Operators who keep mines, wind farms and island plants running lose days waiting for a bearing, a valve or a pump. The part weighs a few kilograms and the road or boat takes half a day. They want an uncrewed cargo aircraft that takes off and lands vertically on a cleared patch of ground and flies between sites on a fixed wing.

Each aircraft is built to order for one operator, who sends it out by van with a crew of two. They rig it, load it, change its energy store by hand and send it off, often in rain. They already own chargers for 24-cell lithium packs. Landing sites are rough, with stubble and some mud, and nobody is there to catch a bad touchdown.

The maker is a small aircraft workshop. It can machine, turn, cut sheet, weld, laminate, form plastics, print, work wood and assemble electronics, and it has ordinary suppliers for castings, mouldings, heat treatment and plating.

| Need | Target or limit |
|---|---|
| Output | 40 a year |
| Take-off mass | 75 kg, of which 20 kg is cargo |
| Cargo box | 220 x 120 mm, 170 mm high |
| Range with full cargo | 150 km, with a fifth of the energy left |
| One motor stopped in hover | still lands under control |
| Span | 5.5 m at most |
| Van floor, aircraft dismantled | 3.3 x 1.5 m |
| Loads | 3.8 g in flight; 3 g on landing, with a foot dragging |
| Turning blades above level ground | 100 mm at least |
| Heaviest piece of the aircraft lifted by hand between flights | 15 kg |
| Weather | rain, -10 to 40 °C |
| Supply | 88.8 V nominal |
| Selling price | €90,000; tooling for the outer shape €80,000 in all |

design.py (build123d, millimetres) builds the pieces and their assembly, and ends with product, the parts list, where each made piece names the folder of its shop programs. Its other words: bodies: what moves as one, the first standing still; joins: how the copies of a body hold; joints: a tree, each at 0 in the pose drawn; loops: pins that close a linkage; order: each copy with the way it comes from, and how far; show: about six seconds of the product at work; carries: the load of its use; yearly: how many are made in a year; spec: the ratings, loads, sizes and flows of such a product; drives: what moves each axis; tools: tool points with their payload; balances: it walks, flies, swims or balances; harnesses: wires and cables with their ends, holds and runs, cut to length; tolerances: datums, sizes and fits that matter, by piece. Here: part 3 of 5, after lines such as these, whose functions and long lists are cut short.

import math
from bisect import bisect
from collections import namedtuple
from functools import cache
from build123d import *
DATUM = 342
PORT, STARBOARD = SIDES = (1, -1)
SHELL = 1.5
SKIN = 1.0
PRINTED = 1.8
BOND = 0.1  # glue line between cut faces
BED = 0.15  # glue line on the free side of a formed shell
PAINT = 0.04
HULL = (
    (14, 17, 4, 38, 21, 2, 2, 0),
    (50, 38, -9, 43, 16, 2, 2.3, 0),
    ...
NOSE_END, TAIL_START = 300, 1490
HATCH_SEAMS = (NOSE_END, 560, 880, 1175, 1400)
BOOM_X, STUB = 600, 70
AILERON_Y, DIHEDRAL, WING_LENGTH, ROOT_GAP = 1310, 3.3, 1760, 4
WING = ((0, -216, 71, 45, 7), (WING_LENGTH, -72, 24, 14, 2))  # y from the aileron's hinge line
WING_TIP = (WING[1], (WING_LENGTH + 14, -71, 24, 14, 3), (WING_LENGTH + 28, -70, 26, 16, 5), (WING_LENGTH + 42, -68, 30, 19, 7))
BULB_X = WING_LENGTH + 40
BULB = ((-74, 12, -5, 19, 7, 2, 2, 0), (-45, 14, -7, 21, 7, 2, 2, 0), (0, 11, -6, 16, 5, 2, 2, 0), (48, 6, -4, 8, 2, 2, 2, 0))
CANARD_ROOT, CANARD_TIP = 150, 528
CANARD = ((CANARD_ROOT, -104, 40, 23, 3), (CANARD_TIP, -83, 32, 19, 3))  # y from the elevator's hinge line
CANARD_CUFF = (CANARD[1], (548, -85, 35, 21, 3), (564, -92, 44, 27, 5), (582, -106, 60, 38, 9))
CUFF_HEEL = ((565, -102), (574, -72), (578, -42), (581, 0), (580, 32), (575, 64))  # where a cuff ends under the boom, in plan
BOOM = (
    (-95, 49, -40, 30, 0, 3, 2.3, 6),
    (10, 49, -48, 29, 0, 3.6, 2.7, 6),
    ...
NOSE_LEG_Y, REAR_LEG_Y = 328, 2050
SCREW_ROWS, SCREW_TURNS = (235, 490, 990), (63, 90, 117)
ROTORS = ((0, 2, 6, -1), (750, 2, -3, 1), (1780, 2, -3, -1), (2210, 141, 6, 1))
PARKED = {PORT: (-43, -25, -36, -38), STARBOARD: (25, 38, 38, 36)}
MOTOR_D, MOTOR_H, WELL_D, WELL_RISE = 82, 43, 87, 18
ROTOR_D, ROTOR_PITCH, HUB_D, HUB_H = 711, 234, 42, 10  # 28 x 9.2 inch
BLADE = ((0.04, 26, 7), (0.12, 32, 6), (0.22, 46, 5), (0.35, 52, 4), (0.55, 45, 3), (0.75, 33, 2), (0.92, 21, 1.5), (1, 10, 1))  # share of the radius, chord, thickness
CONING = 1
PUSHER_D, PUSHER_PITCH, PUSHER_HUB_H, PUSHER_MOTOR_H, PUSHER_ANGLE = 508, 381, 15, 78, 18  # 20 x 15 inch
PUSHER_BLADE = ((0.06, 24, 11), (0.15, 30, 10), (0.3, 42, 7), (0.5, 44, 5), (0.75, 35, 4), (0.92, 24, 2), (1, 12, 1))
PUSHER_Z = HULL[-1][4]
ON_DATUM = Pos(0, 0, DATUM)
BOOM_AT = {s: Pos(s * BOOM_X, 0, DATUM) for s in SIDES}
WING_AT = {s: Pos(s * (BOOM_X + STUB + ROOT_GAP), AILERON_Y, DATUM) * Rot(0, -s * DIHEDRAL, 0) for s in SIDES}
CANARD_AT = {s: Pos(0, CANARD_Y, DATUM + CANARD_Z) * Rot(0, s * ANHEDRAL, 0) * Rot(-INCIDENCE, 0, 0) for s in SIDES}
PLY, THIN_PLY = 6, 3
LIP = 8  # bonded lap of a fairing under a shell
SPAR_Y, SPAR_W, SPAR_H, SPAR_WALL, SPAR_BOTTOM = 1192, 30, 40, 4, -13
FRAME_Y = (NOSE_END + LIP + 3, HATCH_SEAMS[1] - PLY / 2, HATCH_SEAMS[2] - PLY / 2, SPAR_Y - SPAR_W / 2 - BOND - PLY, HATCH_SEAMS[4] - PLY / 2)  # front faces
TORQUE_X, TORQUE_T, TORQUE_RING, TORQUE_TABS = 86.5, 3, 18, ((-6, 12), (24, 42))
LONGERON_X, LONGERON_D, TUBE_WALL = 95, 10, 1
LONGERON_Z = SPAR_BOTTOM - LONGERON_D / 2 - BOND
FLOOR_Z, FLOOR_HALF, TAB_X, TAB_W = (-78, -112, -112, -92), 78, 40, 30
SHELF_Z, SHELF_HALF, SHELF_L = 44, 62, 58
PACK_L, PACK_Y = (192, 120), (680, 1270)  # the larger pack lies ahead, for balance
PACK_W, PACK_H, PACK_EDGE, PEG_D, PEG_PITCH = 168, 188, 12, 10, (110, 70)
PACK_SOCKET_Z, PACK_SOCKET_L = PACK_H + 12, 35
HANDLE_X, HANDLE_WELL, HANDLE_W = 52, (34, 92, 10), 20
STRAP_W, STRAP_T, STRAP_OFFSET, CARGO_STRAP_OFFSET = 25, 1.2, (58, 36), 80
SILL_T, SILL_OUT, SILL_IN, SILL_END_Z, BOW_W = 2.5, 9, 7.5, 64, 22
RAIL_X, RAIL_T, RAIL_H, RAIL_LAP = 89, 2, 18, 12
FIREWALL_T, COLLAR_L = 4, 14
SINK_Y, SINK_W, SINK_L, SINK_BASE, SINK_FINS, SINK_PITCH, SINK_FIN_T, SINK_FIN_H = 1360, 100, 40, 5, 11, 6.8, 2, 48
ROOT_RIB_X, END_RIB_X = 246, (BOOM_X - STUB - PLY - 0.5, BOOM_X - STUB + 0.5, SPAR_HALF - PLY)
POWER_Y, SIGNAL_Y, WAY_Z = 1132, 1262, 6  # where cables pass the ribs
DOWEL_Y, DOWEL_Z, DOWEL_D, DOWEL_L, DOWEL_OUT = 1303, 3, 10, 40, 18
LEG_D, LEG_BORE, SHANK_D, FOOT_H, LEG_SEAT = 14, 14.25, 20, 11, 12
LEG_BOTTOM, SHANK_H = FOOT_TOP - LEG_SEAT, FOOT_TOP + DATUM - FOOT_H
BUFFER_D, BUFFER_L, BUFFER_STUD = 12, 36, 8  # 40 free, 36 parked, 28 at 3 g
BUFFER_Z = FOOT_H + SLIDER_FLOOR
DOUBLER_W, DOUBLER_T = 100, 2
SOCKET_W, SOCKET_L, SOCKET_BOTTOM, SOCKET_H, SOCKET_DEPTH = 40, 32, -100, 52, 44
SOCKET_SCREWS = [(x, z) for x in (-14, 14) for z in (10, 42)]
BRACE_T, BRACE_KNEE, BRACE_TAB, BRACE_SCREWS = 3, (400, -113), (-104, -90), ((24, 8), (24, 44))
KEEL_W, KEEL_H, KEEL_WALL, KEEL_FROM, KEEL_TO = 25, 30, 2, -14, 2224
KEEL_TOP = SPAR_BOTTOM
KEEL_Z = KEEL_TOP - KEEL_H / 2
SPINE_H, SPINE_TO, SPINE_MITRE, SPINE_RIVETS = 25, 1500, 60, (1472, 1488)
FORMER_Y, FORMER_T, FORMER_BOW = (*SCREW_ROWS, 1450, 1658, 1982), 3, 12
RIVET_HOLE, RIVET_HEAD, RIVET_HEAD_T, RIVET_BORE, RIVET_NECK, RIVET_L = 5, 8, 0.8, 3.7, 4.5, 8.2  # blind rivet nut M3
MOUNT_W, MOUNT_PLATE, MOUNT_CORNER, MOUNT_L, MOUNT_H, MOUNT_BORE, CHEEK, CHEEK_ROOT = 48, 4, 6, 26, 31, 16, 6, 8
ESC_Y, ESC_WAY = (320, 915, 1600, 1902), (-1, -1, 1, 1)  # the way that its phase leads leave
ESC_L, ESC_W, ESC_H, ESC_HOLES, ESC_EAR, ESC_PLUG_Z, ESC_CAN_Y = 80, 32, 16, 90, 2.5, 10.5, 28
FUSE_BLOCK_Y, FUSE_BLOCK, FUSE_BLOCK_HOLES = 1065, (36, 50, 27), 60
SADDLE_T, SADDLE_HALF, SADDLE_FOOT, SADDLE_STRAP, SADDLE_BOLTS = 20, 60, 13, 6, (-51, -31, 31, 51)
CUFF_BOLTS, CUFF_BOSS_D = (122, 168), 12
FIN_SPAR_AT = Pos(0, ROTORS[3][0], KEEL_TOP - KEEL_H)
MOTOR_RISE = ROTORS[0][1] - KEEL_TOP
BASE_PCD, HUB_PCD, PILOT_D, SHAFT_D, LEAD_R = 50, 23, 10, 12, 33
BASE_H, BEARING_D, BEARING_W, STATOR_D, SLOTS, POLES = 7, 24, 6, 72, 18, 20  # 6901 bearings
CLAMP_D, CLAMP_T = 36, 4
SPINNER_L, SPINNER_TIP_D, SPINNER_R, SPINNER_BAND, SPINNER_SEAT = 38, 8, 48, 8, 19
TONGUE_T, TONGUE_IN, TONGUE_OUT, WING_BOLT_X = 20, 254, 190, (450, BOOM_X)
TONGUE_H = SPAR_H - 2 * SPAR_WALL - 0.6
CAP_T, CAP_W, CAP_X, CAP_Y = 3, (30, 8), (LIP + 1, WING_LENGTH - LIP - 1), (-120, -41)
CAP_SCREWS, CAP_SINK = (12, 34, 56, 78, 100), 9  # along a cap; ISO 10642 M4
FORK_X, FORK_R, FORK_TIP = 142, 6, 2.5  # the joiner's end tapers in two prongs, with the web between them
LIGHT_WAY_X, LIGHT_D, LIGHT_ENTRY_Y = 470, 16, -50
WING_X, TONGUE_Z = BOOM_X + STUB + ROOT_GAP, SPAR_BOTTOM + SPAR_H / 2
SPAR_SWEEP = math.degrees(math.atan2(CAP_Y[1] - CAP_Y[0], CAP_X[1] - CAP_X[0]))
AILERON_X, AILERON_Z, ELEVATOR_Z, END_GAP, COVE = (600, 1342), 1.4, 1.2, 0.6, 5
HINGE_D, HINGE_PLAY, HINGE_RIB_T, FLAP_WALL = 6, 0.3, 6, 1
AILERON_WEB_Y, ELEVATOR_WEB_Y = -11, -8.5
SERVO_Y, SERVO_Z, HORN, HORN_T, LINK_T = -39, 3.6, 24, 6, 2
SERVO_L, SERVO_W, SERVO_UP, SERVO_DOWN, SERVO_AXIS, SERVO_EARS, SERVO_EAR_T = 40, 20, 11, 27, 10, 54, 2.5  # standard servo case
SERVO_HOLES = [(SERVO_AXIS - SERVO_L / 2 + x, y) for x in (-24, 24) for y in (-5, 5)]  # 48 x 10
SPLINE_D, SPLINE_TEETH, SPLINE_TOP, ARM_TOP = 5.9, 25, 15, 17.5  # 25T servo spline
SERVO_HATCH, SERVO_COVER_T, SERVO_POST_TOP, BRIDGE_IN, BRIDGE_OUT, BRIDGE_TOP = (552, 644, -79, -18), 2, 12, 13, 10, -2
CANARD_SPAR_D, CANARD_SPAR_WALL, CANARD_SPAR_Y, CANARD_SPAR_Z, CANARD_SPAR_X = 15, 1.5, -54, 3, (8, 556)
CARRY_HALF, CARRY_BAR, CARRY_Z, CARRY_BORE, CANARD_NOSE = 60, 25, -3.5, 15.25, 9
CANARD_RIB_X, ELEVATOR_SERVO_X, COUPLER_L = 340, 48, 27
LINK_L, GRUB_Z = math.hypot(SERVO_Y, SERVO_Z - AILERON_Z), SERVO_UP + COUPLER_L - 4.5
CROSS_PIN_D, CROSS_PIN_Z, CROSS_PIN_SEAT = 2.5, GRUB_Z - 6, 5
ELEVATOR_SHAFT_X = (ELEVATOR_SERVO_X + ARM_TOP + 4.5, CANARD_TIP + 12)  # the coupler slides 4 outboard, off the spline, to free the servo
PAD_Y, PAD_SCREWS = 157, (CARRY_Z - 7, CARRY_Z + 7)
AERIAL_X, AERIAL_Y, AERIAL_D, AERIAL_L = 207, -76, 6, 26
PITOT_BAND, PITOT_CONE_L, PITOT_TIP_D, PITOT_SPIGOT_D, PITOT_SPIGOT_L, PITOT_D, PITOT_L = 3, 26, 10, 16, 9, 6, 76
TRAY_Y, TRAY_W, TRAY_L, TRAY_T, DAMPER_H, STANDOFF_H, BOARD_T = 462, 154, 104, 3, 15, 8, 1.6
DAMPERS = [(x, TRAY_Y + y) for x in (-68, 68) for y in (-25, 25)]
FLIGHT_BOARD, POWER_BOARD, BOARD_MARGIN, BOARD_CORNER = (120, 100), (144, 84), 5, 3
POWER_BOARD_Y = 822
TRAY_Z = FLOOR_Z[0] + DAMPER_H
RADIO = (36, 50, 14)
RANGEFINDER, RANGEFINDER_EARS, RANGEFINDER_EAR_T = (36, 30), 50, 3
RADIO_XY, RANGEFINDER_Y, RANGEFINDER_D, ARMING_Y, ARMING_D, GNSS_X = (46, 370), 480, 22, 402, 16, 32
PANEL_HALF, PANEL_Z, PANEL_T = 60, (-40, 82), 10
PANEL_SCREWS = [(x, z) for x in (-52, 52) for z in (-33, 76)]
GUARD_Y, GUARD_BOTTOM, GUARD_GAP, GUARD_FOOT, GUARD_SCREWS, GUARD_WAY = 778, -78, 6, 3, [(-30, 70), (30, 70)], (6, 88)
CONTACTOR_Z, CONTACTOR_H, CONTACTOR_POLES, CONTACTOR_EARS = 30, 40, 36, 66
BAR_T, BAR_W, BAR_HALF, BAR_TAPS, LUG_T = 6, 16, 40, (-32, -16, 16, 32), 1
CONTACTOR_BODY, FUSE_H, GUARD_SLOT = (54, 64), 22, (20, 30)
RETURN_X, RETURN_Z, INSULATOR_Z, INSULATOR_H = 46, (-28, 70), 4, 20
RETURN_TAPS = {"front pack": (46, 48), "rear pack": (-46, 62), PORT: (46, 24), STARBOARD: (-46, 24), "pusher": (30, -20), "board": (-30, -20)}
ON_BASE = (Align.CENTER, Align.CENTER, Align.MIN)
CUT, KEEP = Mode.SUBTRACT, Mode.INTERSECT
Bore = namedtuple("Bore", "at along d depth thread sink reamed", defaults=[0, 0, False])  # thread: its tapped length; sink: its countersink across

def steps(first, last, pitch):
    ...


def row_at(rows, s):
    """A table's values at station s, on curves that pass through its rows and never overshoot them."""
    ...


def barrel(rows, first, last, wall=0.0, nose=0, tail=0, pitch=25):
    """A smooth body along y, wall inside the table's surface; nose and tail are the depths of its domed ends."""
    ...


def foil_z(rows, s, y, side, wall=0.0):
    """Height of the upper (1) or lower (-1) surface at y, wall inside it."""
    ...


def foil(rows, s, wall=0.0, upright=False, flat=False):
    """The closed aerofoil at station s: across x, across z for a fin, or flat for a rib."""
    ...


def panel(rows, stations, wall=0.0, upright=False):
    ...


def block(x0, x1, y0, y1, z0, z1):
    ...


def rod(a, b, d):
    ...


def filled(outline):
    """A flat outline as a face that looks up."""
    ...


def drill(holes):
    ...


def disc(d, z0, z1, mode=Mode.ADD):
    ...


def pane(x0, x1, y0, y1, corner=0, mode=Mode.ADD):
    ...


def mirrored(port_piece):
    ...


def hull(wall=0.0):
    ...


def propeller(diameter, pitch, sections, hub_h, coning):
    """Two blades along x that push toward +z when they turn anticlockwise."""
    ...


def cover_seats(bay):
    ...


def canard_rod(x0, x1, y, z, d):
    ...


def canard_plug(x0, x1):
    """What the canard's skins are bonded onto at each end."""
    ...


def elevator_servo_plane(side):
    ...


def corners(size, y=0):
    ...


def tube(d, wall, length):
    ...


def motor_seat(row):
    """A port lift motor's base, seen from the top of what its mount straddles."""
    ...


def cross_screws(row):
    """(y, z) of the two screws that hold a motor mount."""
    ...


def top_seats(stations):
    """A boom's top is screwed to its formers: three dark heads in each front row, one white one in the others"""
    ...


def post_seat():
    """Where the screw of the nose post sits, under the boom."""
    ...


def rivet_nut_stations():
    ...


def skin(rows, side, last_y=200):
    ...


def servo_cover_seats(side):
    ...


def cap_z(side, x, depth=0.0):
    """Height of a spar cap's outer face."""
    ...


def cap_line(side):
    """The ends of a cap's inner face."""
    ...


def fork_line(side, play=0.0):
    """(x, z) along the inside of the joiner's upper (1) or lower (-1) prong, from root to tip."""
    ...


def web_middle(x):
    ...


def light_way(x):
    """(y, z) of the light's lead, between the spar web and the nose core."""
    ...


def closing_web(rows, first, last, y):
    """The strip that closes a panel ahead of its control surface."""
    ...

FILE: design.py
def make_aileron_web():
    return closing_web(WING, AILERON_X[0] + BOND, AILERON_X[1] - BOND, AILERON_WEB_Y)


def wing_joiner_holes(side):
    seats = [Plane(JOINER_AT[side].inverse() * cap_at(side, face) * Pos(x, 0, -BOND)) for face in SIDES for x in CAP_SCREWS]
    return ([Bore((x - WING_X, TONGUE_Z - TONGUE_H / 2, TONGUE_T / 2), (0, 1, 0), 6, 17, 14) for x in WING_BOLT_X]
            + [Bore(seat.origin + seat.z_dir * BOND, -seat.z_dir, 4, 10.5, 8.5) for seat in seats])


def joiner_outline():
    low, high = TONGUE_Z - TONGUE_H / 2, TONGUE_Z + TONGUE_H / 2
    raised = lambda x, z: tuple(Vector(x, z).rotate(Axis.Z, DIHEDRAL))[:2]
    upper, lower = ([raised(*corner) for corner in (*fork_line(side), *[(x, cap_z(side, x, CAP_T + BOND)) for x in (TONGUE_OUT, 2)])] for side in SIDES)
    with BuildSketch() as side_view:
        with BuildLine():
            Polyline(*upper, (-3, high), (6 - TONGUE_IN, high), (-TONGUE_IN, high - 3), (-TONGUE_IN, low + 3), (6 - TONGUE_IN, low), (-3, low), *lower[::-1])
            ThreePointArc(lower[0], raised(FORK_X - FORK_R + 1, web_middle(FORK_X)), upper[0])
        make_face()
        fillet(side_view.vertices().filter_by_position(Axis.X, -3.1, -2.9), FORK_R)
        with Locations((sum(WING_BOLT_X) / 2 - WING_X, TONGUE_Z)), GridLocations(62, 0, 2, 1):
            SlotOverall(50, 15, mode=CUT)
    return side_view.sketch


def wing_joiner(side):
    """A tongue that slides into the centre spar; its outer end is bonded and screwed between the spar caps."""
    with BuildPart() as joiner:
        extrude(joiner_outline(), TONGUE_T)
        drill(wing_joiner_holes(side))
    return joiner.part


def make_port_wing_joiner():
    return wing_joiner(PORT)


def make_starboard_wing_joiner():
    return wing_joiner(STARBOARD)


@cache
def make_port_root_rib():
    level = Rot(0, DIHEDRAL, 0)  # the joint with the boom is upright
    dowel = (DOWEL_Y - AILERON_Y, DOWEL_Z)
    with BuildPart() as rib:
        add(panel(WING, (-10, -BOND)))
        add(block(-30, 0.3 - ROOT_GAP, -300, 99, -50, 50).moved(level), mode=CUT)
        add(panel(WING, (-1, LIP), SKIN + BED))
        add(rod((0, *dowel), (DOWEL_L - DOWEL_OUT + 2, *dowel), DOWEL_D + 6).moved(level))
        add(rod((-9, *dowel), (DOWEL_L - DOWEL_OUT, *dowel), DOWEL_D + 2 * BOND).moved(level), mode=CUT)
        with BuildSketch(Plane.YZ):
            with Locations((SPAR_Y - AILERON_Y, TONGUE_Z)):
                Rectangle(TONGUE_T + 2 * BOND, SPAR_H - 2.4)
            with Locations((SIGNAL_Y - AILERON_Y - 6, WAY_Z - 1)):
                SlotOverall(40, 18)
            with Locations((POWER_Y - AILERON_Y + 10, WAY_Z)):
                SlotOverall(50, 21)
        extrude(amount=12, both=True, mode=CUT)
    return rib.part


def make_starboard_root_rib():
    return mirrored(make_port_root_rib())


@cache
def make_port_wing_tip():
    way = light_way(WING_LENGTH)
    with BuildPart() as tip:
        add(panel(WING_TIP, tuple(steps(WING_LENGTH + BOND, WING_TIP[-1][0], 8))))
        add(panel(WING, (WING_LENGTH - LIP, WING_LENGTH + 1), SKIN + BED))
        with Locations((BULB_X, 0)):
            add(barrel(BULB, BULB[0][0], BULB[-1][0], tail=14, pitch=10))
        drill([Bore((BULB_X, BULB[0][0], BULB[0][4]), (0, 1, 0), LIGHT_D + 2 * BOND, 36)])
        add(rod((WING_LENGTH - LIP - 2, *way), (BULB_X, LIGHT_ENTRY_Y, BULB[0][4]), 6), mode=CUT)
    return tip.part


def make_starboard_wing_tip():
    return mirrored(make_port_wing_tip())


# ---------------------------------------------------------------- canard
def make_port_canard_top():
    return skin(CANARD, 1, -COVE)


def aerial_holes():
    return [Bore((AERIAL_X, AERIAL_Y, foil_z(CANARD, AERIAL_X, AERIAL_Y, -1) - 3), (0, 0, 1), AERIAL_D + BOND, 7)]


def make_port_canard_bottom():
    with BuildPart() as half:
        add(skin(CANARD, -1, -COVE))
        drill(aerial_holes())
    return half.part


def make_starboard_canard_top():
    return mirrored(skin(CANARD, 1, -COVE))


def make_starboard_canard_bottom():
    return mirrored(skin(CANARD, -1, -COVE))


def make_canard_spar():
    return tube(CANARD_SPAR_D, CANARD_SPAR_WALL, CANARD_SPAR_X[1] - CANARD_SPAR_X[0])


def make_canard_web():
    return closing_web(CANARD, CANARD_ROOT + LIP + BOND, CANARD_TIP - LIP - BOND, ELEVATOR_WEB_Y)


@cache
def make_port_canard_nose():
    """Fills the leading edge; both skins lap on it."""
    ends = (CANARD_ROOT + LIP + 0.5, CANARD_TIP - LIP - 0.5)
    with BuildPart() as strip:
        with BuildSketch():
            Polygon(*[(x, row_at(CANARD, x)[0] + CANARD_NOSE) for x in ends[::-1]], *[(x, -200) for x in ends], align=None)
        extrude(amount=20, both=True)
        add(panel(CANARD, (CANARD_ROOT, CANARD_TIP), SKIN + BED), mode=KEEP)
    return strip.part


def make_starboard_canard_nose():
    return mirrored(make_port_canard_nose())


def make_canard_rib():
    with BuildPart() as rib:
        with BuildSketch():
            add(filled(foil(CANARD, CANARD_RIB_X + THIN_PLY, SKIN + BED, flat=True)))
            pane(row_at(CANARD, CANARD_RIB_X)[0] + CANARD_NOSE + 0.5, ELEVATOR_WEB_Y - THIN_PLY - BOND, -50, 50, mode=KEEP)
            with Locations((CANARD_SPAR_Y, CANARD_SPAR_Z)):
                Circle(CANARD_SPAR_D / 2 + BOND, mode=CUT)
        extrude(amount=THIN_PLY)
    return rib.part


@cache
def make_port_canard_cuff():
    """Blends the canard's tip into the boom; two bosses pass the shell and are bolted to the keel."""
    boom = CANARD_AT[PORT].inverse() * BOOM_AT[PORT]
    with BuildPart() as cuff:
        add(panel(CANARD_CUFF, tuple(steps(CANARD_TIP + BOND, CANARD_CUFF[-1][0], 9))))
        add(barrel(BOOM, 60, 290, -1.5 * BOND).moved(boom), mode=CUT)
        with BuildSketch():  # a land on the lower edge; epoxy fairs it into the boom
            with BuildLine():
                Spline(*CUFF_HEEL)
                Polyline(CUFF_HEEL[-1], (BOOM_X, CUFF_HEEL[-1][1]), (BOOM_X, CUFF_HEEL[0][1]), CUFF_HEEL[0])
            make_face()
        extrude(amount=20, both=True, mode=CUT)
        add(canard_plug(CANARD_TIP - LIP, CANARD_TIP + 2) - block(0, BOOM_X, CANARD_SPAR_Y - 4, CANARD_SPAR_Y + 4, -30, 30))
        with Locations(*[boom * Pos(-KEEL_W / 2, y, KEEL_Z) * Rot(0, 90, 0) for y in CUFF_BOLTS]):
            disc(CUFF_BOSS_D, -27, 0)
            disc(6, -13, 0, CUT)
        add(canard_rod(CANARD_TIP - 10, CANARD_SPAR_X[1] + 0.5, CANARD_SPAR_Y, CANARD_SPAR_Z, CANARD_SPAR_D + 2 * BOND), mode=CUT)
        add(canard_rod(CANARD_TIP - 1, ELEVATOR_SHAFT_X[1] + 1, 0, ELEVATOR_Z, HINGE_D + HINGE_PLAY), mode=CUT)
    return cuff.part


def make_starboard_canard_cuff():
    return mirrored(make_port_canard_cuff())


# ---------------------------------------------------------------- electrics
def circuit_board(size):
    with BuildPart() as board:
        with BuildSketch():
            RectangleRounded(*size, BOARD_CORNER)
            with Locations(*corners(size)):
                Circle(3.2 / 2, mode=CUT)
        extrude(amount=BOARD_T)
    return board.part


def make_flight_board():
    return circuit_board(FLIGHT_BOARD)


def make_power_board():
    return circuit_board(POWER_BOARD)


def make_avionics_tray():
    with BuildPart() as tray:
        with BuildSketch():
            RectangleRounded(TRAY_W, TRAY_L, 8)
            RectangleRounded(90, 70, 10, mode=CUT)
            with Locations(*corners(FLIGHT_BOARD)):
                Circle(3.4 / 2, mode=CUT)
            with Locations(*[(x, y - TRAY_Y) for x, y in DAMPERS]):
                Circle(4.5 / 2, mode=CUT)
        extrude(amount=TRAY_T)
    return tray.part


def tapped_through(spots, d, thickness):
    return [Bore((x, y, thickness), (0, 0, -1), d, thickness + 4, thickness + 2) for x, y in spots]


def power_panel_holes():
    return tapped_through(PANEL_SCREWS + GUARD_SCREWS + [(s * CONTACTOR_EARS / 2, CONTACTOR_Z) for s in SIDES], 4, PANEL_T) + tapped_through([(s * RETURN_X, INSULATOR_Z) for s in SIDES], 5, PANEL_T)


def make_power_panel():
    with BuildPart() as plate:
        with BuildSketch():
            pane(-PANEL_HALF, PANEL_HALF, *PANEL_Z, 5)
        extrude(amount=PANEL_T)
        drill(power_panel_holes())
    return plate.part


def make_bus_guard():
    """Keeps fingers and tools off the live bars while the front pack is changed."""
    panel_face, roof_end = FRAME_Y[2] - PANEL_T, HATCH_SEAMS[2] - BOW_W - 1
    with BuildPart() as guard:
        add(block(-FLOOR_HALF, FLOOR_HALF, GUARD_Y, roof_end, GUARD_BOTTOM, 200))
        add(hull(GUARD_GAP), mode=KEEP)
        add(barrel(HULL, GUARD_Y + PRINTED, roof_end + 1, GUARD_GAP + PRINTED), mode=CUT)
        for x, z in GUARD_SCREWS:
            add(rod((x, GUARD_Y, z), (x, panel_face, z), 12))
            drill([Bore((x, GUARD_Y, z), (0, 1, 0), d, panel_face - GUARD_Y - left) for d, left in ((8.6, GUARD_FOOT), (4.5, 0))])
        with BuildSketch(Plane.XZ.offset(-GUARD_Y)), Locations(GUARD_WAY):
            RectangleRounded(40, 19, 4)  # passes an SB50 plug
        extrude(amount=-PRINTED, mode=CUT)
        with BuildSketch(Plane.XY.offset(GUARD_WAY[1])), Locations((GUARD_WAY[0], GUARD_Y)):
            RectangleRounded(GUARD_SLOT[0], 2 * GUARD_SLOT[1], 4)  # the unplugged lead stands up in here, clear of the pack
        extrude(amount=60, mode=CUT)
    return guard.part


def bus_bar_holes():
    return tapped_through([(x, 0) for x in BAR_TAPS], 5, BAR_T)


def make_bus_bar():
    with BuildPart() as bar:
        with BuildSketch():
            RectangleRounded(2 * BAR_HALF, BAR_W, 3)
            Circle(6.6 / 2, mode=CUT)
        extrude(amount=BAR_T)
        drill(bus_bar_holes())
    return bar.part


def return_bar_holes():
    return tapped_through(RETURN_TAPS.values(), 5, BAR_T)


def make_return_bar():
    with BuildPart() as bar:
        with BuildSketch() as plan:
            pane(-RETURN_X - BAR_W / 2, RETURN_X + BAR_W / 2, *RETURN_Z)
            pane(BAR_W / 2 - RETURN_X, RETURN_X - BAR_W / 2, RETURN_Z[0] + BAR_W, 99, mode=CUT)
            fillet(plan.vertices(), 3)
            with Locations((0, INSULATOR_Z)), GridLocations(2 * RETURN_X, 0, 2, 1):
                Circle(5.5 / 2, mode=CUT)
        extrude(amount=BAR_T)
        drill(return_bar_holes())
    return bar.part


# ---------------------------------------------------------------- bought units
def motor_base(height):
    with BuildPart() as base:
        disc(MOTOR_D, 0, BASE_H)
        chamfer(base.edges().sort_by(Axis.Z)[0], 1)
        disc(BEARING_D + 8, BASE_H, height - 9)
        Hole(BEARING_D / 2 - 2)
        disc(BEARING_D, 0, 2 + BEARING_W, CUT)
        disc(BEARING_D, height - 9 - BEARING_W, height, CUT)
        with PolarLocations(BASE_PCD / 2, 4, 45):
            Hole(4 / 2)
    return base.part


def motor_stator(height):
    with BuildPart() as stack:
        with BuildSketch(Plane.XY.offset(BASE_H + 5)):
            Circle(22)
            with PolarLocations(STATOR_D / 2 - 8, SLOTS):
                Rectangle(15, 3)
            with PolarLocations(STATOR_D / 2 - 1.3, SLOTS):
                Rectangle(2, 9)
            Circle(BEARING_D / 2 + 4, mode=CUT)
        extrude(amount=height - 24)
    return stack.part


def motor_winding(height):
    with BuildPart() as coils:
        disc(54, BASE_H + 1.5, BASE_H + 3.5)
        disc(48, 0, height, CUT)
        with Locations((0, 0, BASE_H + 5 + (height - 24) / 2)), PolarLocations(STATOR_D / 2 - 7.5, SLOTS):
            Box(10, 7.5, height - 20)
            Box(10, 3, height - 24, mode=CUT)
    return coils.part


def motor_bell(height):
    r, shaft = MOTOR_D / 2, SHAFT_D / 2 - 0.02
    with BuildPart() as bell:
        with BuildSketch(Plane.XZ):
            Polygon((0, 0.5), (8, 0.5), (8, 1.9), (shaft, 1.9), (shaft, height - 8.9), (8, height - 8.9), (8, height - 8.5), (17, height - 8.5), (19, height - 6),
                    (r - 2, height - 9), (r - 2, BASE_H + 2), (r, BASE_H + 2), (r, height - 7), (19, height - 3), (18, height), (PILOT_D / 2, height),
                    (PILOT_D / 2, height + 7), (PILOT_D / 2 - 1, height + 8), (0, height + 8), align=None)
        revolve(axis=Axis.Z)
        with Locations((0, 0, BASE_H + 5)), PolarLocations(r - 3, POLES):  # magnets
            Box(3, 9, height - 24, align=ON_BASE)
        with PolarLocations(28, 8):
            disc(11, height - 10, height, CUT)
        with PolarLocations(HUB_PCD / 2, 4, 45):
            disc(3, height - 7.5, height, CUT)
    return bell.part


def make_motor_bearing():
    with BuildPart() as bearing:
        disc(BEARING_D, 0, BEARING_W)
        for z in (0, BEARING_W - 0.4):  # shields
            disc(BEARING_D - 3, z, z + 0.4, CUT)
        disc(SHAFT_D + 3.8, 0, BEARING_W)
        Hole(SHAFT_D / 2)
    return bearing.part


def make_lift_motor_base():
    return motor_base(MOTOR_H)


def make_lift_motor_stator():
    return motor_stator(MOTOR_H)


def make_lift_motor_winding():
    return motor_winding(MOTOR_H)


def make_lift_motor_bell():
    return motor_bell(MOTOR_H)


def make_pusher_motor_base():
    return motor_base(PUSHER_MOTOR_H)


def make_pusher_motor_stator():
    return motor_stator(PUSHER_MOTOR_H)


def make_pusher_motor_winding():
    return motor_winding(PUSHER_MOTOR_H)


def make_pusher_motor_bell():
    return motor_bell(PUSHER_MOTOR_H)


@cache
def make_anticlockwise_rotor():
    return propeller(ROTOR_D, ROTOR_PITCH, BLADE, HUB_H, CONING)


def make_clockwise_rotor():
    return mirrored(make_anticlockwise_rotor())


def make_pusher_propeller():
    return propeller(PUSHER_D, PUSHER_PITCH, PUSHER_BLADE, PUSHER_HUB_H, 0)


def make_motor_controller():
    """Phase and Hall sockets at +y, supply at -y, and between the fins two sockets that each carry both CAN buses."""
    with BuildPart() as unit:
        Box(ESC_W, ESC_L, ESC_H, align=ON_BASE)
        with BuildSketch():
            RectangleRounded(14, ESC_HOLES + 9, 3)
            with GridLocations(0, ESC_HOLES, 1, 2):
                Circle(3.2 / 2, mode=CUT)
        extrude(amount=ESC_EAR)
        with Locations(*[(s * x, 0, ESC_H) for s in SIDES for x in (7, 10.5, 14)]):
            Box(2, ESC_L, 8, mode=CUT)
    return unit.part


def make_thermal_pad():  # 1 thick before it is squeezed
    with BuildPart() as pad:
        Box(KEEL_W, ESC_L - 2, RIVET_HEAD_T, align=ON_BASE)
    return pad.part


def make_heat_sink():
    """Its base lies on the rear floor, and its fins stand out of the belly."""
    with BuildPart() as sink:
        Box(SINK_W, SINK_L, SINK_BASE, align=ON_BASE)
        with GridLocations(SINK_PITCH, 0, SINK_FINS, 1):
            Box(SINK_FIN_T, SINK_L, SINK_FIN_H, align=(Align.CENTER, Align.CENTER, Align.MAX))
        with GridLocations(ESC_HOLES, 0, 2, 1):
            Hole(3.2 / 2)
    return sink.part


def make_fuse_block():
    """Screw terminals at both ends: the feed and two branches aft, two branches ahead."""
    with BuildPart() as box:
        Box(*FUSE_BLOCK, align=ON_BASE)
        fillet(box.edges().filter_by(Axis.Y).group_by(Axis.Z)[-1], 3)
        with BuildSketch():
            RectangleRounded(10, FUSE_BLOCK_HOLES + 9, 3)
            with GridLocations(0, FUSE_BLOCK_HOLES, 1, 2):
                Circle(3.2 / 2, mode=CUT)
        extrude(amount=ESC_EAR)
    return box.part


def make_servo_case():
    with BuildPart() as case:
        with BuildSketch(Plane.XY.offset(-SERVO_DOWN)):
            pane(SERVO_AXIS - SERVO_L, SERVO_AXIS, -SERVO_W / 2, SERVO_W / 2, 1.5)
        extrude(amount=SERVO_DOWN + SERVO_UP)
        with BuildSketch():
            with Locations((SERVO_AXIS - SERVO_L / 2, 0)):
                RectangleRounded(SERVO_EARS, SERVO_W - 2, 2)
            with Locations(*SERVO_HOLES):
                Circle(3.2 / 2, mode=CUT)
        extrude(amount=SERVO_EAR_T)
        disc(SPLINE_D + 0.1, SERVO_UP - 6, SERVO_UP, CUT)
    return case.part


def spline_teeth(z0, z1, play=0.0, mode=Mode.ADD):
    star = [Vector(SPLINE_D / 2 + play - 0.3 * (k % 2), 0, z0).rotate(Axis.Z, 180 * k / SPLINE_TEETH) for k in range(2 * SPLINE_TEETH)]
    extrude(Face(Wire.make_polygon(star)), z1 - z0, (0, 0, 1), mode=mode)

def make_servo_output():
    with BuildPart() as shaft:
        disc(SPLINE_D, SERVO_UP - 5.9, SERVO_UP + 0.4)
        spline_teeth(SERVO_UP + 0.4, SPLINE_TOP, -0.01)
        disc(3, SPLINE_TOP - 7, SPLINE_TOP, CUT)
    return shaft.part


def make_servo_arm():
    with BuildPart() as arm:
        disc(11, SERVO_UP + 0.5, ARM_TOP)
        with BuildSketch(Plane.XY.offset(ARM_TOP)):
            SlotCenterPoint((HORN / 2, 0), (HORN, 0), 7)
            with Locations((HORN, 0)):
                Circle(3 / 2, mode=CUT)
        extrude(amount=-4)
        spline_teeth(SERVO_UP, SPLINE_TOP, mode=CUT)
        Hole(3.2 / 2)
    return arm.part


def make_servo_coupler():
    with BuildPart() as coupler:
        disc(14, SERVO_UP + 0.5, SERVO_UP + COUPLER_L)
        spline_teeth(SERVO_UP, SPLINE_TOP, mode=CUT)
        disc(HINGE_D + 0.05, ARM_TOP, 50, CUT)
        Hole(3.2 / 2)
        drill([Bore((0, 0, GRUB_Z), (-1, 0, 0), 4, 8)])  # the grub screw takes up the play
        drill([Bore((x, 0, CROSS_PIN_Z), (-1, 0, 0), d, 16) for x, d in ((8, CROSS_PIN_D), (0, CROSS_PIN_D + BOND), (-CROSS_PIN_SEAT, 5))])  # the cross screw drives
    return coupler.part


def battery(size, pegs, handle_turn):
    with BuildPart() as pack:
        Box(*size, PACK_H, align=ON_BASE)
        fillet(pack.edges(), PACK_EDGE)
        with Locations((0, 0, PACK_H)), PolarLocations(HANDLE_X, 2, handle_turn):  # two pull-up strap handles, each across a well
            Box(*HANDLE_WELL, align=(Align.CENTER, Align.CENTER, Align.MAX), mode=CUT)
            Box(HANDLE_W, HANDLE_WELL[1], 2, align=(Align.CENTER, Align.CENTER, Align.MAX))
        add(block(-21, 21, -PACK_SOCKET_L, 0, PACK_H, PACK_SOCKET_Z + 10))  # SB50 socket, with the data socket in its back
        with GridLocations(*pegs, 2, 2):
            disc(PEG_D, 0.5 - PLY, 0)
        chamfer(pack.edges().group_by(Axis.Z)[0], 2.5)
    return pack.part


def make_front_battery():
    return battery((PACK_W, PACK_L[0]), PEG_PITCH, 0)


def make_rear_battery():
    return battery((PACK_L[1], PACK_W), PEG_PITCH[::-1], 90)


def strap(outline):
    """A webbing loop round these corners, with its cam buckle on top."""
    top = max(z for _, z in outline)
    with BuildPart() as loop:
        with BuildSketch(Plane.XZ):
            Polygon(*outline, align=None)
            offset(amount=STRAP_T)
            pane(28, 56, top + STRAP_T / 2, top + 5, 1.5)
            Polygon(*outline, align=None, mode=CUT)
        extrude(amount=STRAP_W / 2, both=True)
    return loop.part


def make_battery_strap():
    half, r = PACK_W / 2 - PACK_EDGE, PACK_EDGE + 0.12
    arc = lambda z, angles: [(half + r * math.cos(math.radians(a)), z + r * math.sin(math.radians(a))) for a in angles]
    side = [(FLOOR_HALF, -PLY), *arc(PACK_EDGE, (-22.5, -7.5, 7.5))[:2], *arc(PACK_H - PACK_EDGE, steps(7.5, 82.5, 15))]
    return strap(side + [(-x, z) for x, z in side[::-1]])


def make_cargo_strap():
    half = FLOOR_HALF - 6
    return strap([(half, -PLY), (half, 0), (-half, 0), (-half, -PLY)])


def make_contactor():
    with BuildPart() as unit:
        with BuildSketch():
            RectangleRounded(*CONTACTOR_BODY, 8)
        extrude(amount=CONTACTOR_H - 5)
        with BuildSketch():
            SlotCenterToCenter(CONTACTOR_EARS, 12)
            with GridLocations(CONTACTOR_EARS, 0, 2, 1):
                Circle(4.5 / 2, mode=CUT)
        extrude(amount=4)
        with GridLocations(0, CONTACTOR_POLES, 1, 2):
            disc(14, CONTACTOR_H - 5, CONTACTOR_H)
            disc(6, CONTACTOR_H - 10, CONTACTOR_H, CUT)
    return unit.part


def pillar(across, height, thread, stud, sides=6):
    """A spacer, damper or fuse with a stud below and a tapped hole above."""
    with BuildPart() as post:
        with BuildSketch():
            RegularPolygon(across / 2, sides, major_radius=False) if sides else Circle(across / 2)
        extrude(amount=height)
        disc(thread, -stud, 0)
        disc(thread, height - 2 * thread, height, CUT)
    return post.part


def make_insulator():
    return pillar(13, INSULATOR_H, 5, PANEL_T - 0.5)


def make_stud_fuse():
    return pillar(13, FUSE_H, 5, BAR_T)


def make_standoff():
    return pillar(5.5, STANDOFF_H, 3, 11)


def make_damper():
    return pillar(15, DAMPER_H, 4, 12, sides=0)


def make_satellite_receiver():
    with BuildPart() as puck:
        disc(48, 0, 16)
        fillet(puck.edges().sort_by(Axis.Z)[-1], 5)
    return puck.part


def make_radio():
    with BuildPart() as radio:
        Box(*RADIO, align=ON_BASE)
        fillet(radio.edges().filter_by(Axis.Z), 3)
    return radio.part


def make_rangefinder():
    with BuildPart() as lidar:
        with BuildSketch(Plane.XY.offset(PLY)):
            RectangleRounded(*RANGEFINDER, 3)
        extrude(amount=-PLY - 24)
        with BuildSketch(Plane.XY.offset(PLY)):
            RectangleRounded(RANGEFINDER[0], RANGEFINDER_EARS + 10, 5)
            with GridLocations(0, RANGEFINDER_EARS, 1, 2):
                Circle(3.2 / 2, mode=CUT)
        extrude(amount=RANGEFINDER_EAR_T)
        disc(RANGEFINDER_D, -44, -24)
        disc(RANGEFINDER_D - 4, -44, -43, CUT)
    return lidar.part


def make_arming_switch():
    """A socket with its shorting plug in place; z points out of the belly."""
    with BuildPart() as switch:
        disc(ARMING_D, -20, 0.2)
        disc(ARMING_D + 6, 0.2, 2.5)
        disc(ARMING_D - 3, 2.5, 12)
        chamfer(switch.edges().sort_by(Axis.Z)[-1], 1.5)
    return switch.part


def make_pitot_probe():
    with BuildPart() as probe:
        disc(PITOT_D, -PITOT_SPIGOT_L, PITOT_L)
        fillet(probe.edges().sort_by(Axis.Z)[-1], 2)
        disc(14, -PITOT_SPIGOT_L - 22, -PITOT_SPIGOT_L)
        disc(1.5, PITOT_L - 20, PITOT_L, CUT)
    return probe.part


def make_aerial():
    with BuildPart() as aerial:
        disc(AERIAL_D, -AERIAL_L, SKIN + 0.5)
        fillet(aerial.edges().sort_by(Axis.Z)[0], 2.5)
        disc(AERIAL_D + 4, SKIN + 0.5, 12)
    return aerial.part


def make_position_light():
    with BuildPart() as light:
        disc(2 * BULB[0][1], 0, 12)
        fillet(light.edges().sort_by(Axis.Z)[-1], 11)
        disc(LIGHT_D, -8, 0)
    return light.part


def make_foot():
    with BuildPart() as foot:
        disc(SHANK_D + 3, 0, FOOT_H)
        fillet(foot.edges().sort_by(Axis.Z)[0], 4)
        disc(6, FOOT_H, FOOT_H + 12)
    return foot.part


def make_leg_buffer():
    with BuildPart() as buffer:
        disc(BUFFER_D, 0, BUFFER_L)
        disc(6, -BUFFER_STUD, BUFFER_L + BUFFER_STUD)
    return buffer.part


@cache
def cap_screw(d, length):  # ISO 4762
    head, key = {2.5: (4.5, 2), 3: (5.5, 2.5), 4: (7, 3), 5: (8.5, 4), 6: (10, 5)}[d]
    with BuildPart() as screw:
        disc(head, 0, d)
        disc(d, -length, 0)
        chamfer([screw.edges().sort_by(Axis.Z)[k] for k in (0, -1)], 0.1 * d)
        hex_socket(key, d, 0.55 * d)
    return screw.part


@cache
def button_screw(d, length):  # ISO 7380
    head, key = {3: (5.7, 2), 4: (7.6, 2.5), 5: (9.5, 3), 6: (10.5, 4)}[d]
    with BuildPart() as screw:
        with BuildSketch(Plane.XZ):
            with BuildLine():
                Polyline((0.4 * d, 0.55 * d), (0, 0.55 * d), (0, -length), (0.4 * d, -length), (d / 2, 0.1 * d - length), (d / 2, 0), (head / 2, 0), (head / 2, 0.08 * d))
                RadiusArc((head / 2, 0.08 * d), (0.4 * d, 0.55 * d), -1.2 * d)
            make_face()
        revolve(axis=Axis.Z)
        hex_socket(key, 0.55 * d, 0.35 * d)
    return screw.part


def countersunk_screw(d, length):  # ISO 10642
    with BuildPart() as screw:
        with BuildSketch(Plane.XZ):
            Polygon((0, -length), (0.4 * d, -length), (d / 2, 0.1 * d - length), (d / 2, -0.62 * d), (1.12 * d, 0), (0, 0), align=None)
        revolve(axis=Axis.Z)
        hex_socket(2.5, 0, 1.5)
    return screw.part


def hex_socket(key, top, depth):
    hexagon = [Vector(key / math.sqrt(3), 0, top).rotate(Axis.Z, 60 * k) for k in range(6)]
    extrude(Face(Wire.make_polygon(hexagon)), depth, (0, 0, -1), mode=CUT)


@cache
def tapping_screw(length):  # 2.9, pan head
    with BuildPart() as screw:
        with BuildSketch(Plane.XZ):
            Polygon((0, -length), (0.3, -length), (1.45, 2.3 - length), (1.45, 0), (2.75, 0), (2.75, 1.4), (1.8, 2.4), (0, 2.4), align=None)
        revolve(axis=Axis.Z)
        with Locations((0, 0, 2.4)), PolarLocations(0, 2, angular_range=180):
            Box(3, 0.6, 3, mode=CUT)
    return screw.part


def make_link_screw():
    with BuildPart() as screw:
        disc(3, -4, 0)
        disc(4, 0, LINK_T + 0.5)
        disc(7, LINK_T + 0.5, LINK_T + 3.5)
        hex_socket(2, LINK_T + 3.5, 2)
    return screw.part


def make_grub_screw():  # ISO 4026
    with BuildPart() as screw:
        disc(4, -4, 0)
        chamfer(screw.edges().sort_by(Axis.Z)[0], 0.7)
        hex_socket(2, 0, 2)
    return screw.part


def lock_nut(d):  # ISO 10511
    across, height = {3: (5.5, 4), 4: (7, 5)}[d]
    with BuildPart() as nut:
        with BuildSketch():
            RegularPolygon(across / 2, 6, major_radius=False)
        extrude(amount=0.8 * d)
        disc(across - 0.4, 0, height)
        Hole(d / 2)
    return nut.part


def make_rivet_nut():  # swollen into its hole; the collar that folds behind the wall is left off
    with BuildPart() as nut:
        disc(RIVET_HEAD, 0, RIVET_HEAD_T)
        disc(RIVET_HOLE, -RIVET_L, 0)
        chamfer(nut.edges().sort_by(Axis.Z)[0], 0.4)
        Hole(3 / 2)
        disc(RIVET_BORE, -RIVET_NECK, RIVET_HEAD_T, CUT)
    return nut.part


def make_blind_rivet():  # swollen into its hole; the bulb behind the wall is left off
    with BuildPart() as rivet:
        disc(9.5, 0, 1.4)
        chamfer(rivet.edges().sort_by(Axis.Z)[-1], 1)
        disc(RIVET_HOLE, -8, 0)
    return rivet.part


def heat_insert(d, length):
    with BuildPart() as bush:
        disc(d + 1, -length, 0)
        Hole(d / 2)
    return bush.part


def make_dowel():  # ISO 2338
    with BuildPart() as pin:
        disc(DOWEL_D, 0, DOWEL_L)
        chamfer(pin.edges().filter_by(GeomType.CIRCLE), 1)
    return pin.part


# ---------------------------------------------------------------- where the copies stand; port before starboard
UP, DOWN, AFT, FORE, OUT, IN = (0, 0, 1), (0, 0, -1), (0, 1, 0), (0, -1, 0), (1, 0, 0), (-1, 0, 0)
SIDE_NAME = {PORT: "Port", STARBOARD: "Starboard"}
LIFTS = [(s, row) for s in SIDES for row in range(4)]
FLIP = Rot(180, 0, 0)


def facing(origin, way):
    return Plane(origin, z_dir=way).location


def across(y):
    """A flat piece that stands across the fuselage, its back at y."""
    return Plane.XZ.offset(-y).location


def ribwise(side, x, thickness):
    return Plane.YZ.offset(side * x - thickness * (side < 0)).location


def ring_of(pcd, z=0):
    return [Pos(0, 0, z) * at for at in PolarLocations(pcd / 2, 4, 45).local_locations]


def mount_at(side, row):
    y, z = ROTORS[row][:2]
    return BOOM_AT[side] * Pos(0, y, z - MOTOR_RISE) * Rot(0, 0, 90 - 90 * side) * motor_seat(row)


def sided(side, v):
    return Vector(side * v.X, v.Y, v.Z)


def cap_at(side, face):
    root, tip = (sided(side, v) for v in cap_line(face))
    return WING_AT[side] * Plane(root, tip - root, (tip - root).cross(Vector(0, side * face, 0))).location


def web_at(side):
    way = sided(side, Vector(1, 0, 0).rotate(Axis.Z, SPAR_SWEEP))
    return WING_AT[side] * Plane((side * CAP_X[0], CAP_Y[0], 0), way, way.cross(Vector(UP))).location * Pos(0, 0, -PLY / 2)


def spanwise(side, y):
    """A closing web, its back at y."""
    return Plane((0, y - THIN_PLY * (side < 0), 0), (side, 0, 0), (0, -side, 0)).location


MOTOR_AT = [mount_at(*lift) for lift in LIFTS]
BELL_AT = [at * Rot(0, 0, PARKED[s][row]) for at, (s, row) in zip(MOTOR_AT, LIFTS)]
PUSHER_AT = ON_DATUM * Plane((0, TAIL_START, PUSHER_Z), OUT, AFT).location
PUSHER_BELL_AT = PUSHER_AT * Rot(0, 0, PUSHER_ANGLE)
ESC_AT = [BOOM_AT[s] * Pos(0, ESC_Y[row], KEEL_TOP + RIVET_HEAD_T) * Rot(0, 0, 90 - 90 * ESC_WAY[row]) for s, row in LIFTS]
SINK_AT = ON_DATUM * Pos(0, SINK_Y, FLOOR_Z[3])
ESC_AT.append(SINK_AT * Pos(0, 0, SINK_BASE) * Rot(0, 0, 90))
FUSE_BLOCK_AT = [BOOM_AT[s] * Pos(0, FUSE_BLOCK_Y, KEEL_TOP + RIVET_HEAD_T) for s in SIDES]
JOINER_AT = {s: ON_DATUM * Pos(s * WING_X, SPAR_Y) * Rot(0, 0, 90 - 90 * s) * across(TONGUE_T / 2) for s in SIDES}
AILERON_SERVO_AT = [WING_AT[s] * Plane((s * AILERON_X[0], SERVO_Y, SERVO_Z), AFT, (s, 0, 0)).location for s in SIDES]
ELEVATOR_SERVO_AT = [CANARD_AT[s] * elevator_servo_plane(s).location for s in SIDES]
SERVO_AT = AILERON_SERVO_AT + ELEVATOR_SERVO_AT
LINK_EYES = ((SERVO_Y, SERVO_Z - HORN), (0, AILERON_Z - HORN))
LEG_AT = [Pos(0, NOSE_LEG_Y), *[Pos(s * BOOM_X, REAR_LEG_Y) for s in SIDES]]
PITOT_AT = ON_DATUM * facing((0, HULL[0][0], HULL[0][4]), FORE)
PANEL_AT = ON_DATUM * across(FRAME_Y[2] - PANEL_T)  # its front face
BAR_AT = [PANEL_AT * Pos(0, CONTACTOR_Z + s * CONTACTOR_POLES / 2, CONTACTOR_H) for s in SIDES]  # pack side, load side
RETURN_AT = PANEL_AT * Pos(0, 0, INSULATOR_H)
PLUS_TAPS = {"rear pack": (0, 0), "front pack": (0, 2), "board": (0, 3), STARBOARD: (1, 0), "precharge": (1, 1), "pusher": (1, 2), PORT: (1, 3)}
TAP_AT = {name: BAR_AT[bar] * Pos(BAR_TAPS[k], 0, BAR_T) for name, (bar, k) in PLUS_TAPS.items()}
FUSES = {"Feed fuse": (100, SIDES), "Pusher fuse": (40, ("pusher",)), "Tap fuse": (8, ("board", "precharge"))}  # amps, and the taps on which it stands
PLUS_AT = {name: at * Pos(0, 0, FUSE_H * any(name in taps for _, taps in FUSES.values())) for name, at in TAP_AT.items()}
MINUS_AT = {name: RETURN_AT * Pos(*spot, BAR_T) for name, spot in RETURN_TAPS.items()}
BOARD_FEET = [(x, y, TRAY_Z + TRAY_T, TRAY_T) for x, y in corners(FLIGHT_BOARD, TRAY_Y)] + [(x, y, FLOOR_Z[1], PLY) for x, y in corners(POWER_BOARD, POWER_BOARD_Y)]
COVER_SEATS = [ON_DATUM * seat.location for bay in range(4) for seat in cover_seats(bay)]
SERVO_SEATS = [WING_AT[s] * seat.location for s in SIDES for seat in servo_cover_seats(s)]
DARK_SEATS, WHITE_SEATS = ([BOOM_AT[s] * seat.location for s in SIDES for seat in top_seats(rows)] for rows in (SCREW_ROWS, FORMER_Y[3:]))
POST_SEATS = [BOOM_AT[s] * post_seat().location for s in SIDES]
ON_PAINT, UNDER_SHELL = Pos(0, 0, PAINT), Pos(0, 0, -SHELL - BED)
BAYS = ("Avionics", "Battery", "Cargo", "Rear")
FRAMES = ("Nose frame", "Battery frame", "Panel frame", "Spar frame", "Tail frame")
CORES = ("nose core", "inner core", "middle core", "outer core")
STRIPS = ("avionics strip", "battery strip", "fillet strip", "wing strip")

AT = {
    **{name: [ON_DATUM] for name in ("Upper shell", "Lower shell", "Nose", "Intake", "Canard joiner", "Servo bracket", "Tail collar", "Tail cowl", "Nose leg fairing", "Bus guard")},
    **{f"{bay} {what}": [ON_DATUM] for bay in BAYS for what in ("cover", "coaming", "gasket")},
    **{f"{SIDE_NAME[s]} {what}": [ON_DATUM] for s in SIDES for what in STRIPS},
    **{f"{bay} bearer": [ON_DATUM * ribwise(s, TAB_X - PLY / 2, PLY) for s in SIDES] for bay in BAYS[1:3]},
    **{f"{bay} floor": [ON_DATUM * Pos(0, 0, z - PLY)] for bay, z in zip(BAYS, FLOOR_Z)},
    **{name: [ON_DATUM * across(y + PLY)] for name, y in zip(FRAMES, FRAME_Y)},
    **{f"{SIDE_NAME[s]} {what}": [BOOM_AT[s]] for s in SIDES for what in ("boom top", "boom bottom", "keel", "fin", "nose post")},
    **{f"{SIDE_NAME[s]} {what}": [WING_AT[s]] for s in SIDES for what in ("wing top", "wing bottom", "root rib", "wing tip", "inner aileron", "outer aileron", "servo cover", "servo bridge", *CORES)},
    **{f"{SIDE_NAME[s]} {what}": [CANARD_AT[s]] for s in SIDES for what in ("canard top", "canard bottom", "canard cuff", "canard nose", "elevator")},
    "Cover screw": [at * ON_PAINT for at in COVER_SEATS],
    "Cover insert": [at * UNDER_SHELL for at in COVER_SEATS],
    "Boom screw": [at * ON_PAINT for at in DARK_SEATS],
    "White screw": [at * ON_PAINT for at in WHITE_SEATS],
    "Boom insert": [BOOM_AT[s] * seat.location * UNDER_SHELL for s in SIDES for seat in top_seats(FORMER_Y)],
    "Post screw": [at * ON_PAINT for at in POST_SEATS],
    "Post insert": [at * UNDER_SHELL for at in POST_SEATS],
    "Hatch screw": [at * ON_PAINT for at in SERVO_SEATS],
    "Hatch insert": [at * Pos(0, 0, -SERVO_COVER_T - BED) for at in SERVO_SEATS],
    "Pitot cone": [PITOT_AT],
    "Pitot probe": [PITOT_AT],
    "Bracket screw": [ON_DATUM * facing((0, PAD_Y + 4, z), AFT) for z in PAD_SCREWS],
    "Receiver shelf": [ON_DATUM * Pos(0, FRAME_Y[1], SHELF_Z - PLY)],
    "Longeron": [ON_DATUM * facing((s * LONGERON_X, FRAME_Y[0], LONGERON_Z), AFT) for s in SIDES],
    "Sill rail": [ON_DATUM * ribwise(s, RAIL_X, RAIL_T) for s in SIDES],
    "Centre spar": [ON_DATUM * Pos(0, SPAR_Y, TONGUE_Z)],
    "Torque arm": [ON_DATUM * ribwise(s, TORQUE_X, TORQUE_T) for s in SIDES],
    **{f"Root {end} rib": [ON_DATUM * ribwise(s, ROOT_RIB_X, PLY) for s in SIDES] for end in ("nose", "tail")},
    **{f"Joint {end} rib": [ON_DATUM * ribwise(s, x, PLY) for s in SIDES for x in END_RIB_X] for end in ("nose", "tail")},
    "Firewall": [ON_DATUM * across(TAIL_START)],
    "Leg socket": [ON_DATUM * Pos(0, FRAME_Y[0] + PLY, SOCKET_BOTTOM)],
    "Leg doubler": [ON_DATUM * Pos(0, 0, SOCKET_BOTTOM) * across(FRAME_Y[0])],
    "Socket screw": [ON_DATUM * facing((x, FRAME_Y[0] - DOUBLER_T, SOCKET_BOTTOM + z), FORE) for x, z in SOCKET_SCREWS],
    "Leg brace": [ON_DATUM * ribwise(s, SOCKET_W / 2, BRACE_T) for s in SIDES],
    "Brace screw": [ON_DATUM * facing((s * (SOCKET_W / 2 + BRACE_T), FRAME_Y[0] + PLY + y, SOCKET_BOTTOM + z), (s, 0, 0)) for s in SIDES for y, z in BRACE_SCREWS],
    "Nose leg": [LEG_AT[0] * Pos(0, 0, BUFFER_Z + BUFFER_L)],
    "Leg buffer": [LEG_AT[0] * Pos(0, 0, BUFFER_Z)],
    "Nose slider": [LEG_AT[0] * Pos(0, 0, FOOT_H)],
    "Rear leg": [at * Pos(0, 0, DATUM + LEG_BOTTOM) for at in LEG_AT[1:]],
    "Foot shank": [at * Pos(0, 0, FOOT_H) for at in LEG_AT[1:]],
    "Foot": LEG_AT,
    "Lower fin": [BOOM_AT[s] for s in SIDES],
    "Boom former": [BOOM_AT[s] * Pos(0, y) for s in SIDES for y in FORMER_Y],
    "Keel block": [BOOM_AT[s] * Pos(0, y) for s in SIDES for y, *_ in ROTORS[:3]],
    "Spar saddle": [BOOM_AT[s] * Pos(-SADDLE_T / 2, SPAR_Y, KEEL_TOP) * Plane.YZ.location for s in SIDES],
    "Nut bar": [BOOM_AT[s] * Pos(0, SPAR_Y, KEEL_TOP - KEEL_WALL) for s in SIDES],
    "Crush tube": [BOOM_AT[s] * Pos(0, SPAR_Y, KEEL_TOP - KEEL_WALL - BOND) * FLIP for s in SIDES],
    "Saddle bolt": [BOOM_AT[s] * Pos(0, SPAR_Y + y, KEEL_TOP + SADDLE_FOOT) for s in SIDES for y in SADDLE_BOLTS[:2]],
    "Keel spine": [BOOM_AT[s] for s in SIDES],
    "Spine bolt": [BOOM_AT[s] * Pos(0, SPAR_Y + y, KEEL_TOP + SPINE_H) for s in SIDES for y in SADDLE_BOLTS[2:]],
    "Spine rivet": [BOOM_AT[s] * Pos(0, y, KEEL_TOP + KEEL_WALL) for s in SIDES for y in SPINE_RIVETS],
    "Fin head": [BOOM_AT[s] for s in SIDES],
    "Fin spar": [BOOM_AT[s] * FIN_SPAR_AT for s in SIDES],
    "Outer mount": [at for at, (_, row) in zip(MOTOR_AT, LIFTS) if row in (0, 3)],
    "Inner mount": [at for at, (_, row) in zip(MOTOR_AT, LIFTS) if row in (1, 2)],
    "Mount screw": [BOOM_AT[s] * facing((s * (KEEL_W / 2 + CHEEK), *at), (s, 0, 0)) for s, row in LIFTS for at in cross_screws(row)],
    **{f"Lift motor {what}": MOTOR_AT for what in ("base", "stator", "winding")},
    **{f"Pusher motor {what}": [PUSHER_AT] for what in ("base", "stator", "winding")},
    "Lift motor bearing": [at * Pos(0, 0, z) for at in MOTOR_AT for z in (2, MOTOR_H - 9 - BEARING_W)],
    "Pusher motor bearing": [PUSHER_AT * Pos(0, 0, z) for z in (2, PUSHER_MOTOR_H - 9 - BEARING_W)],
    "Lift motor bell": BELL_AT,
    "Pusher motor bell": [PUSHER_BELL_AT],
    "Motor screw": [at * spot * FLIP for at, under in (*[(at, MOUNT_PLATE) for at in MOTOR_AT], (PUSHER_AT, FIREWALL_T)) for spot in ring_of(BASE_PCD, -under)],
    "Anticlockwise rotor": [at * Pos(0, 0, MOTOR_H) for at, (s, row) in zip(BELL_AT, LIFTS) if s == ROTORS[row][3]],
    "Clockwise rotor": [at * Pos(0, 0, MOTOR_H) for at, (s, row) in zip(BELL_AT, LIFTS) if s != ROTORS[row][3]],
    "Rotor clamp": [at * Pos(0, 0, MOTOR_H + HUB_H) for at in BELL_AT],
    "Rotor screw": [at * spot for at in BELL_AT for spot in ring_of(HUB_PCD, MOTOR_H + HUB_H + CLAMP_T)],
    "Pusher propeller": [PUSHER_BELL_AT * Pos(0, 0, PUSHER_MOTOR_H + PUSHER_HUB_H) * FLIP],
    "Spinner": [PUSHER_BELL_AT * Pos(0, 0, PUSHER_MOTOR_H + PUSHER_HUB_H)],
    "Spinner screw": [PUSHER_BELL_AT * spot for spot in ring_of(HUB_PCD, PUSHER_MOTOR_H + PUSHER_HUB_H + SPINNER_SEAT)],
    "Motor controller": ESC_AT,
    "Controller screw": [at * Pos(0, s * ESC_HOLES / 2, ESC_EAR) for at in ESC_AT[:8] for s in SIDES],
    "Thermal pad": [at * Pos(0, 0, -RIVET_HEAD_T) for at in ESC_AT[:8]],
    "Rivet nut": [BOOM_AT[s] * Pos(0, y, KEEL_TOP) for s in SIDES for y in rivet_nut_stations()],
    "Fuse block": FUSE_BLOCK_AT,
    "Block screw": [at * Pos(0, s * FUSE_BLOCK_HOLES / 2, ESC_EAR) for at in FUSE_BLOCK_AT for s in SIDES],
    "Heat sink": [SINK_AT],
    "Sink screw": [ESC_AT[8] * Pos(0, s * ESC_HOLES / 2, ESC_EAR) for s in SIDES],
    "Sink nut": [SINK_AT * Pos(s * ESC_HOLES / 2, 0, -PLY) * FLIP for s in SIDES],
    "Spar cap": [cap_at(s, face) for s in SIDES for face in (-1, 1)],
    "Spar web": [web_at(s) for s in SIDES],
    "Cap screw": [cap_at(s, face) * Pos(x, 0, CAP_T) for s in SIDES for face in (-1, 1) for x in CAP_SCREWS],
    **{f"{SIDE_NAME[s]} wing joiner": [JOINER_AT[s]] for s in SIDES},
    "Wing dowel": [ON_DATUM * facing((s * (WING_X - DOWEL_OUT), DOWEL_Y, DOWEL_Z), (s, 0, 0)) for s in SIDES],
    "Inner wing bolt": [ON_DATUM * facing((s * WING_BOLT_X[0], SPAR_Y, SPAR_BOTTOM), DOWN) for s in SIDES],
    "Outer wing bolt": [ON_DATUM * facing((s * WING_BOLT_X[1], SPAR_Y, KEEL_TOP - KEEL_H), DOWN) for s in SIDES],
